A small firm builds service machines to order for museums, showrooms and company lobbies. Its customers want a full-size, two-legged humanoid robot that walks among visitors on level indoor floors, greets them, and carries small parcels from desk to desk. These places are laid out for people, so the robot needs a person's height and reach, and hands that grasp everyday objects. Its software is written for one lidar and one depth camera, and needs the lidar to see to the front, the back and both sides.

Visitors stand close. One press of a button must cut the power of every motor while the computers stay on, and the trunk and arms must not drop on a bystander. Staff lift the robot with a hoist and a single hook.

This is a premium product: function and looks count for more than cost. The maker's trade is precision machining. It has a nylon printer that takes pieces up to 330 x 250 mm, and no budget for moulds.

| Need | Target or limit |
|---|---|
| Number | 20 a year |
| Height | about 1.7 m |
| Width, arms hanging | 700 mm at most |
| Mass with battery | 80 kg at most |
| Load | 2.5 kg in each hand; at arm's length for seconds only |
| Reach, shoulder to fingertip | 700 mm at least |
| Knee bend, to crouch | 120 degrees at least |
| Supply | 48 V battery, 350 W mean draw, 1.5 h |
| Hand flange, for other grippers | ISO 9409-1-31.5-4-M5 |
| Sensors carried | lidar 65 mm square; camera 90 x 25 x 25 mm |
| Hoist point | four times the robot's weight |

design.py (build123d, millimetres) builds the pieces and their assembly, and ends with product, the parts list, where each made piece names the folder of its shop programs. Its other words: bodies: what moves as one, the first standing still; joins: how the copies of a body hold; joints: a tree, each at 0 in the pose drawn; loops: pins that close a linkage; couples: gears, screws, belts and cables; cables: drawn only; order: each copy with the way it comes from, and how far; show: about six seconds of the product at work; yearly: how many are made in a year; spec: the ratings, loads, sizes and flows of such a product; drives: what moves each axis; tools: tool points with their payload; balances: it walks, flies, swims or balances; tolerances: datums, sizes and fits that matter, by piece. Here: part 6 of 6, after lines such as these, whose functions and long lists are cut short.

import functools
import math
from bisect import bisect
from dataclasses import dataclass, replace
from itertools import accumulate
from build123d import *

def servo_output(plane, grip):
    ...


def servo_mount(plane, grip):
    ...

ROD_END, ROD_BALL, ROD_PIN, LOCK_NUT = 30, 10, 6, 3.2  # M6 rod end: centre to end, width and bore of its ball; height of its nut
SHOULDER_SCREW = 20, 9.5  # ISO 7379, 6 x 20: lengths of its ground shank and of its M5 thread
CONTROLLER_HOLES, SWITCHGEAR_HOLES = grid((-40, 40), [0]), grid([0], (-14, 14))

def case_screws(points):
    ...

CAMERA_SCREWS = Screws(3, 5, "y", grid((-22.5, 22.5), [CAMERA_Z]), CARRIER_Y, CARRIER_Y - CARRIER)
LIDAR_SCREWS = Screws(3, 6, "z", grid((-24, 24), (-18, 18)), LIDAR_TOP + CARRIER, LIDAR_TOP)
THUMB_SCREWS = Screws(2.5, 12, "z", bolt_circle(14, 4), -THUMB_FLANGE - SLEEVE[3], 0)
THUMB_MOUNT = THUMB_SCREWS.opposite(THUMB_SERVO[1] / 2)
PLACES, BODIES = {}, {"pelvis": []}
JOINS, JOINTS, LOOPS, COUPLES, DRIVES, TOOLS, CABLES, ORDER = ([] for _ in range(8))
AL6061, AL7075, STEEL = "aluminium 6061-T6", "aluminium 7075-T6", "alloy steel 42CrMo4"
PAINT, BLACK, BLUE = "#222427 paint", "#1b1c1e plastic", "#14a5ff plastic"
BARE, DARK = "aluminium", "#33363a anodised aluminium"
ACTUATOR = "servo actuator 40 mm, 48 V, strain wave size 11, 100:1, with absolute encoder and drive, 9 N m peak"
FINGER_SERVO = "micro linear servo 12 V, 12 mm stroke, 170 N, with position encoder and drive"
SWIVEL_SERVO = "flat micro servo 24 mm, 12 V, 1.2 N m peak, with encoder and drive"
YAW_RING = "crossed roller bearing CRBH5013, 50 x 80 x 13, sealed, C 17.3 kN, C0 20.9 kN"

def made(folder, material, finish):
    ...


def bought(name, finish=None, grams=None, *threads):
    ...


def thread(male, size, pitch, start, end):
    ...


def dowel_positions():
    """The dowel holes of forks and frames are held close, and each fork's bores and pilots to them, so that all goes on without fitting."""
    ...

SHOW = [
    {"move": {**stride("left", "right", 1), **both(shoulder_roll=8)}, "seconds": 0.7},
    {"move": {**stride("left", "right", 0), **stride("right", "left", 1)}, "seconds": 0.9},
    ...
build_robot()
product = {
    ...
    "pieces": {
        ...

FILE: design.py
        "Arm head left": made("arm_head_left", AL7075, DARK),
        "Arm head right": made("arm_head_right", AL7075, DARK),
        "Shoulder hood": made("shoulder_hood", "PA12", PAINT),
        "Arm sleeve": made("arm_sleeve", AL6061, DARK),
        "Upper arm frame": made("upper_arm_frame", AL7075, DARK),
        "Elbow cheek": made("elbow_cheek", AL7075, DARK),
        "Left arm cover": made("left_arm_cover", "PA12", PAINT),
        "Right arm cover": made("right_arm_cover", "PA12", PAINT),
        "Elbow ring": made("elbow_ring", AL7075, DARK),
        "Forearm frame": made("forearm_frame", AL7075, DARK),
        "Outer forearm cover left": made("outer_forearm_cover_left", "PA12", PAINT),
        "Outer forearm cover right": made("outer_forearm_cover_right", "PA12", PAINT),
        "Inner forearm cover left": made("inner_forearm_cover_left", "PA12", PAINT),
        "Inner forearm cover right": made("inner_forearm_cover_right", "PA12", PAINT),
        "Wrist crank": made("wrist_crank", AL7075, BARE),
        "Wrist link": made("wrist_link", "phosphor bronze", "bronze"),
        "Link pin": made("link_pin", "stainless steel 303", "stainless steel"),
        "Wrist cross": made("wrist_cross", AL7075, DARK),
        "Wrist fork": made("wrist_fork", AL7075, BARE),
        "Palm left": made("palm_left", "PA12", BLACK),
        "Palm right": made("palm_right", "PA12", BLACK),
        "Hand back left": made("hand_back_left", "PA12", BLACK),
        "Hand back right": made("hand_back_right", "PA12", BLACK),
        "Finger base": made("finger_base", AL7075, BARE),
        "Finger tip": made("finger_tip", "PA12", BLACK),
        "Short finger tip": made("short_finger_tip", "PA12", BLACK),
        "Finger link": made("finger_link", "brass C260", "brass"),
        "Thumb base": made("thumb_base", "PA12", BLACK),
        "Thumb tip": made("thumb_tip", "PA12", BLACK),
        "Waist brake coil": bought("spring-applied brake 48 V 9 W, 2.5 N m", "blackened steel", 170),
        "Waist brake hub": bought("spring-applied brake 48 V 9 W, 2.5 N m", "steel", 18),
        "Medium brake coil": bought("spring-applied brake 48 V 6 W, 0.6 N m", "blackened steel", 90),
        "Medium brake hub": bought("spring-applied brake 48 V 6 W, 0.6 N m", "steel", 15),
        "Actuator case": bought(ACTUATOR, BLACK, 155, *servo_mount("z", 4).threads()),
        "Actuator output": bought(ACTUATOR, "steel", 30, *servo_output("z", 3).threads()),
        "Wrist actuator case": bought(ACTUATOR, BLACK, 155, *servo_mount("z", 4).threads()),
        "Wrist actuator output": bought(ACTUATOR, "steel", 30, *servo_output("z", 3).threads()),
        "Finger servo case": bought(FINGER_SERVO, BLACK, 19),
        "Finger servo rod": bought(FINGER_SERVO, "brass", 4),
        "Thumb servo case": bought(SWIVEL_SERVO, BARE, 22, *THUMB_MOUNT.threads()),
        "Thumb servo output": bought(SWIVEL_SERVO, "steel", 10, *THUMB_SCREWS.threads()),
        "Hand socket": bought("keyed socket, four poles, 5 A, with leads", BLACK, 3),
        "Rod eye ring": bought("spherical plain bearing GE15", "steel", 14),
        "Rod eye ball": bought("spherical plain bearing GE15", "steel", 14),
        "Rod end housing": bought("rod end M6, wide angle", "steel", 17, thread(False, 6, 1, -ROD_END, 12 - ROD_END)),
        "Rod end ball": bought("rod end M6, wide angle", "steel", 6),
        "Crank pin": bought("hardened and ground headed pin 6 m6 x 17", "steel", 5),
        "Shoulder screw 6x20, thread lock": bought("shoulder screw ISO 7379, 6 x 20, class 12.9", "blackened steel", 8, thread(True, 5, 0.8, -SHOULDER_SCREW[0], -sum(SHOULDER_SCREW))),
        "Needle bearing": bought("needle bearing HK1010", "steel", 4),
        "Knee bearing": bought("needle bearing HK2012", "steel", 14),
        "Thrust washer": bought("plain thrust washer 20 x 35 x 1, PTFE on bronze", "bronze", 5),
        "Yaw bearing inner": bought(YAW_RING, "steel", 80),
        "Yaw bearing outer": bought(YAW_RING, "steel", 210),
        "Bush": bought("plain bearing bush 6 x 8 x 5", "bronze", 1),
        "Tube bush 10": bought("plain bearing bush 10 x 12 x 5, PTFE-lined", "bronze", 1),
        "Tube bush 12": bought("plain bearing bush 12 x 14 x 5, PTFE-lined", "bronze", 1),
        "Tube bush 14": bought("plain bearing bush 14 x 16 x 5, PTFE-lined", "bronze", 1),
        "Stop damper": bought("miniature shock absorber M8 x 1 with polyurethane cap", "blackened steel", 17, thread(True, 8, 1, 0, 6)),
        "Battery": bought("lithium-ion battery 13S3P of 21700 power cells, 48 V 15 Ah 720 Wh, with protection board, thermistor, fuse holder and charging socket", BLACK, 3700),
        "Main fuse": bought("maxi blade fuse 70 A 58 V", "red plastic", 6),
        "Ankle fuse": bought("in-line fuse holder, self-adhesive, with mini blade fuse 20 A 58 V", BLACK, 9),
        "Wrist fuse": bought("in-line fuse holder, self-adhesive, two output leads, with mini blade fuse 5 A 58 V", BLACK, 9),
        "Drive plug": bought("keyed plug with two crimp contacts for 1.5 to 4 mm2, 40 A, 80 A peak", BLACK, 5),
        "Bus plug": bought("keyed signal plug with two crimp contacts for 0.08 to 0.33 mm2, 2 A", BLACK, 0.2),
        "Ankle thrust washer": bought("plain thrust washer 10 x 18 x 1, PTFE on bronze", "bronze", 1),
        "Screw sleeve": bought("headed compression limiter for M2.5, 4 x 7, head 7", "brass", 0.7),
        "Bearing shim": bought("ground shim ring 50 x 54 x 1", "steel", 2.5),
        "Rod shim": bought("shim washer DIN 988, 15 x 21 x 0.3", "steel", 0.4),
        "Vision computer": bought("vision computer 12 V 40 W with heat sink and radio", "black anodised aluminium", 420),
        "Motion computer": bought("motion computer 12 V 15 W with five CAN FD ports, precharge and enable relays, and wireless stop receiver with relay", "black anodised aluminium", 260, *case_screws(CONTROLLER_HOLES).threads()),
        "Contactor": bought("DC contactor 60 V 100 A, 48 V coil", BLACK, 180, *case_screws(SWITCHGEAR_HOLES).threads()),
        "Converter": bought("DC converter 48 V to 12 V 15 A, four outputs limited to 5 A", BARE, 280, *case_screws(SWITCHGEAR_HOLES).threads()),
        "Hand converter": bought("DC converter 36-75 V to 12 V, output limited to 4 A", BARE, 35, *case_screws(SWITCHGEAR_HOLES).threads()),
        "Brake chopper": bought("brake chopper, on at 56 V, with resistor 2 ohm: 1.5 kW peak, 1 kJ a stop", BARE, 110),
        "Fan": bought("axial fan 40 x 10, 12 V 1.2 W, 17 m3/h", BLACK, 14),
        "Speaker": bought("speaker 28 mm, 4 ohm 3 W", BLACK, 18),
        "Stop button": bought("emergency stop button 16 mm, two break contacts", "red plastic", 16, thread(True, 16, 1, 0, -10)),
        "Power button": bought("push button switch 16 mm, latching", BLACK, 12, thread(True, 16, 1, 0, -10)),
        "Button nut": bought("panel ring nut M16 x 1", BLACK, 1, thread(False, 16, 1, 0, 3)),
        "Inertial unit": bought("inertial measurement unit 9 to 60 V, CAN", "black anodised aluminium", 20),
        "Depth camera": bought("stereo depth camera 90 x 25 x 25, USB 5 V", BLACK, 72, *CAMERA_SCREWS.threads()),
        "Lidar": bought("lidar 360 x 59 degrees, 12 V 6.5 W", BLACK, 265, *LIDAR_SCREWS.threads()),
        "Light strip": bought("LED strip 12 V 0.5 W, blue, self-adhesive", "white plastic", 1),
        "Board spacer": bought("spacer sleeve 3.2 x 6 x 5", "brass", 1),
        "Insert M5": bought("INSERT M5x8"),
        "Lock nut": bought("ISO4035 M6"),
        "Bearing 6802 inner": bought("BEARING 6802"),
        "Bearing 6802 outer": bought("BEARING 6802"),
        "Bearing 6902 inner": bought("BEARING 6902"),
        "Bearing 6902 outer": bought("BEARING 6902"),
        "Bearing 6803 inner": bought("BEARING 6803"),
        "Bearing 6803 outer": bought("BEARING 6803"),
        "Bearing 6804 inner": bought("BEARING 6804"),
        "Bearing 6804 outer": bought("BEARING 6804"),
        "Bearing 6704 inner": bought("BEARING 6704"),
        "Bearing 6704 outer": bought("BEARING 6704"),
        "Bearing 6810 inner": bought("BEARING 6810"),
        "Bearing 6810 outer": bought("BEARING 6810"),
        "Button screw M3x8, thread lock": bought("ISO7380 M3x8", "blackened steel"),
        "Countersunk screw M5x12, thread lock": bought("ISO10642 M5x12", "blackened steel"),
        "Set screw M4x6, thread lock": bought("ISO4026 M4x6", "blackened steel"),
        "Cap screw M2.5x8, thread lock": bought("ISO4762 M2.5x8", "blackened steel"),
        "Cap screw M2.5x12, thread lock": bought("ISO4762 M2.5x12", "blackened steel"),
        "Cap screw M3x5, thread lock": bought("ISO4762 M3x5", "blackened steel"),
        "Cap screw M3x6, thread lock": bought("ISO4762 M3x6", "blackened steel"),
        "Cap screw M3x8, thread lock": bought("ISO4762 M3x8", "blackened steel"),
        "Cap screw M3x12, thread lock": bought("ISO4762 M3x12", "blackened steel"),
        "Cap screw M3x16, thread lock": bought("ISO4762 M3x16", "blackened steel"),
        "Cap screw M3x25, thread lock": bought("ISO4762 M3x25", "blackened steel"),
        "Cap screw M3x30, thread lock": bought("ISO4762 M3x30", "blackened steel"),
        "Cap screw M4x8, thread lock": bought("ISO4762 M4x8", "blackened steel"),
        "Cap screw M4x10, thread lock": bought("ISO4762 M4x10", "blackened steel"),
        "Cap screw M4x12, thread lock": bought("ISO4762 M4x12", "blackened steel"),
        "Cap screw M4x16, thread lock": bought("ISO4762 M4x16", "blackened steel"),
        "Cap screw M4x40, thread lock": bought("ISO4762 M4x40", "blackened steel"),
        "Cap screw M4x45, thread lock": bought("ISO4762 M4x45", "blackened steel"),
        "Cap screw M5x10, thread lock": bought("ISO4762 M5x10", "blackened steel"),
        "Cap screw M5x12, thread lock": bought("ISO4762 M5x12", "blackened steel"),
        "Cap screw M5x14, thread lock": bought("ISO4762 M5x14", "blackened steel"),
        "Cap screw M5x16, thread lock": bought("ISO4762 M5x16", "blackened steel"),
        "Cap screw M5x20, thread lock": bought("ISO4762 M5x20", "blackened steel"),
        "Cap screw M5x35, thread lock": bought("ISO4762 M5x35", "blackened steel"),
        "Cap screw M6x10, thread lock": bought("ISO4762 M6x10", "blackened steel"),
        "Cap screw M6x16, thread lock": bought("ISO4762 M6x16", "blackened steel"),
        "Cap screw M6x20, thread lock": bought("ISO4762 M6x20", "blackened steel"),
        "Cap screw M6x25, thread lock": bought("ISO4762 M6x25", "blackened steel"),
        "Cap screw M6x40, thread lock": bought("ISO4762 M6x40", "blackened steel"),
        "Grommet 9.5x7.5x11": bought("split rubber cable grommet, hole 9.5, cable 7.5, 11 long", "black rubber", 1) | {"material": "rubber"},
        "Grommet 10x4x12": bought("split rubber cable grommet, hole 10, cable 4, 12 long", "black rubber", 1) | {"material": "rubber"},
        "Grommet 10x5x6": bought("split rubber cable grommet, hole 10, cable 5, 6 long", "black rubber", 1) | {"material": "rubber"},
        "Grommet 10x4x14": bought("split rubber cable grommet, hole 10, cable 4, 14 long", "black rubber", 1) | {"material": "rubber"},
        "Grommet 12x4x18": bought("split rubber cable grommet, hole 12, cable 4, 18 long", "black rubber", 1) | {"material": "rubber"},
        "Grommet 14x7x12": bought("split rubber cable grommet, hole 14, cable 7, 12 long", "black rubber", 1) | {"material": "rubber"},
        "Grommet 14x9x12": bought("split rubber cable grommet, hole 14, cable 9, 12 long", "black rubber", 1) | {"material": "rubber"},
        "Hardened pin 10x20": bought("hardened and ground dowel pin ISO 8734, 10 x 20", "steel", 12),
        "Hardened pin 10x45": bought("hardened and ground dowel pin ISO 8734, 10 x 45", "steel", 28),
        "Hardened pin 15x35": bought("hardened and ground hinge pin 15 m6 x 35, with set screw flat", "steel", 48),
        "Knee pin": bought("hardened and ground dowel pin ISO 8734, 20 x 60", "steel", 147),
        "Pin 2x8": bought("ISO2338 2x8"),
        "Pin 2.5x14": bought("ISO2338 2.5x14"),
        "Pin 2x80": bought("ground stainless steel shaft 2 h8 x 80", "steel", 2),
        "Pin 3x14": bought("ISO2338 3x14"),
        "Pin 3x20": bought("ISO2338 3x20"),
        "Pin 3x80": bought("ground stainless steel shaft 3 h8 x 80", "steel", 4),
        "Pin 4x10": bought("ISO2338 4x10"),
        "Pin 4x12": bought("ISO2338 4x12"),
        "Pin 5x8": bought("dowel pin DIN 7, 5 m6 x 8", "steel", 1),
        "Pin 6x10": bought("dowel pin DIN 7, 6 m6 x 10", "steel", 2),
        "Pin 6x16": bought("ISO2338 6x16"),
        "Pull pin 6x12": bought("hardened pull dowel 6 m6 x 12, tapped M4", "steel", 2),
        "Tapping screw 2.9x9.5": bought("TAPPING 2.9x9.5", "blackened steel"),
        "Tapping screw 2.9x16": bought("TAPPING 2.9x16", "blackened steel"),
    },
    "bodies": BODIES,
    "joins": JOINS,
    "joints": JOINTS,
    "loops": LOOPS,
    "couples": COUPLES,
    # What weight and 2.5 kg in each hand ask, in N m, against rated / peak:
    #   standing on one foot: hip roll 122 (100 / 310), which a walk asks for half of the time, 86 rms; knee bent 40 degrees 105 (100 / 310);
    #     hip yaw, whose axis tilts with the thigh, 61, 86 and 106 at 30, 45 and 60 degrees, and 127 in a step up at 1.2 g (87 / 204);
    #     ankle pitch 95 on the ball and 131 on the toe (74 / 152), for the push-off only; ankle roll 40 on the sole's edge (57 / 117).
    #     Pitch and roll share two gears (28 / 57): 36 each on the ball, 43 there at 1.2 g, 50 on the toe, 54 with ball and edge together.
    #     The controller limits each to its peak; it also narrows the roll to 5 degrees at the ends of the pitch.
    #   squatting on both feet: knee 102 at 90 degrees and 133 at 135;
    #   arms: waist yaw 37, arm yaw and elbow 15, wrist 4.2, all within their ratings. With the loaded arms stretched out level, waist tilt
    #     (115; 87 / 204) and both shoulder axes (32; 28 / 57) pass their ratings: the controller holds that for a short time only.
    # Each yaw joint has one crossed roller bearing. It takes up to 122 N m of tilt in stance and 310 at a hip's peak; its static limit is 680.
    # At the knee's peak the rod carries 15.6 kN: 285 MPa in it and in the crank pin, on needle bearings of 2 x 12 kN, and 1.1 kN on the crank washer.
    # The shoulder's brake slips at 60 N m: 250 MPa in the arm head's corner, and 2.6 kN in its worst screw.
    "drives": DRIVES,
    "tools": TOOLS,
    "balances": True,

    # Rails
    #   48 V battery: 13S3P, 15 Ah, 40 A steady and 90 A peak; through its 70 A main fuse and 6 mm2 to the power board.
    #   48 V drive bus: from the battery through the 100 A contactor. The power board precharges it and fuses each outlet.
    #     The brake chopper stays on it when the contactor opens, and burns what the drives give back above 56 V (28 A, 1 kJ).
    #   12 V for each hand, 4 A: from the converter in its forearm, on the drive bus behind the wrist fuse.
    #   12 V for the computers, 15 A: from the converter behind the power button; through them fans, lidar, camera, speaker and lights.
    # Stop: both contacts of the stop button and the wireless stop's relay lie before the coils of contactor and precharge relay, so each
    #   cuts all 42 drives, the hands' too, and drops the brakes. To start, the motion computer closes the precharge relay, after 0.3 s
    #   the contactor, and opens the precharge relay again: with both off, the bus is dead.
    # Each module's motor, two encoders and brake (waist tilt, shoulder pitch) end on its own servo drive: 120, 30, 15 or 8 A peak phase
    #   current, at most 52, 26, 10 or 7 A from the bus. Every fuse carries twice its rating for the 0.15 s of a step's peak.
    # The large drive limits itself to that, and feeds its motor through leads of 2.5 mm2; the others draw so much only with full torque
    #   at full speed. In each cycle the motion computer shares the bus current out as the drives' limits: at most twice its fuse on each
    #   outlet, and 80 A from the battery.
    # Each outlet carries 48 V and one CAN FD pair from drive to drive; HUB_BUSES and POWER_BUSES give it its bus:
    #   trunk, 6 mm2 under the main fuse, with three pairs: hub board, and from there waist tilt (15 A), inertial unit (1 A), and for each leg
    #     hip pitch: 30 A, 2.5 mm2;
    #     hip roll and, from its through socket, hip yaw: 30 A, 2.5 mm2;
    #     knee and, from its through socket, the ankle fuse: 40 A, 4 mm2; behind that, upper and lower ankle module: 20 A, 1.5 mm2;
    #   each arm, 15 A, 0.75 mm2: shoulder pitch, shoulder roll, arm yaw, elbow, forearm roll; a lift asks 27 A at most;
    #     behind the 5 A wrist fuse, 0.35 mm2: both wrist actuators and the hand converter, whose own pair feeds the hand's six servos;
    #   waist yaw, 15 A; neck, 4 A: both actuators; brake chopper, 20 A.
    # Power cores are in FEP. From 2.5 mm2 they run loose; 1.5 mm2 lies in a cable of 5, 0.75 in one of 4 and 0.35 in one of 3.
    # Leads are crimped and tested on the bench, and none branches. They pass the hollow shafts from the board's end, with bare contacts
    #   or lugs, which then latch into their housings.
    # Only the power and bus plugs of the large and heavy drives are pieces; every other cable ends at its socket
    "cables": CABLES,
    "order": ORDER,
    "tolerances": dict(dowel_positions()),
    "show": SHOW,
    "spec": {"size": [610, None, 1680], "grams": 65000, "volts": 48, "watts": 350, "run_hours": 1.5},
}
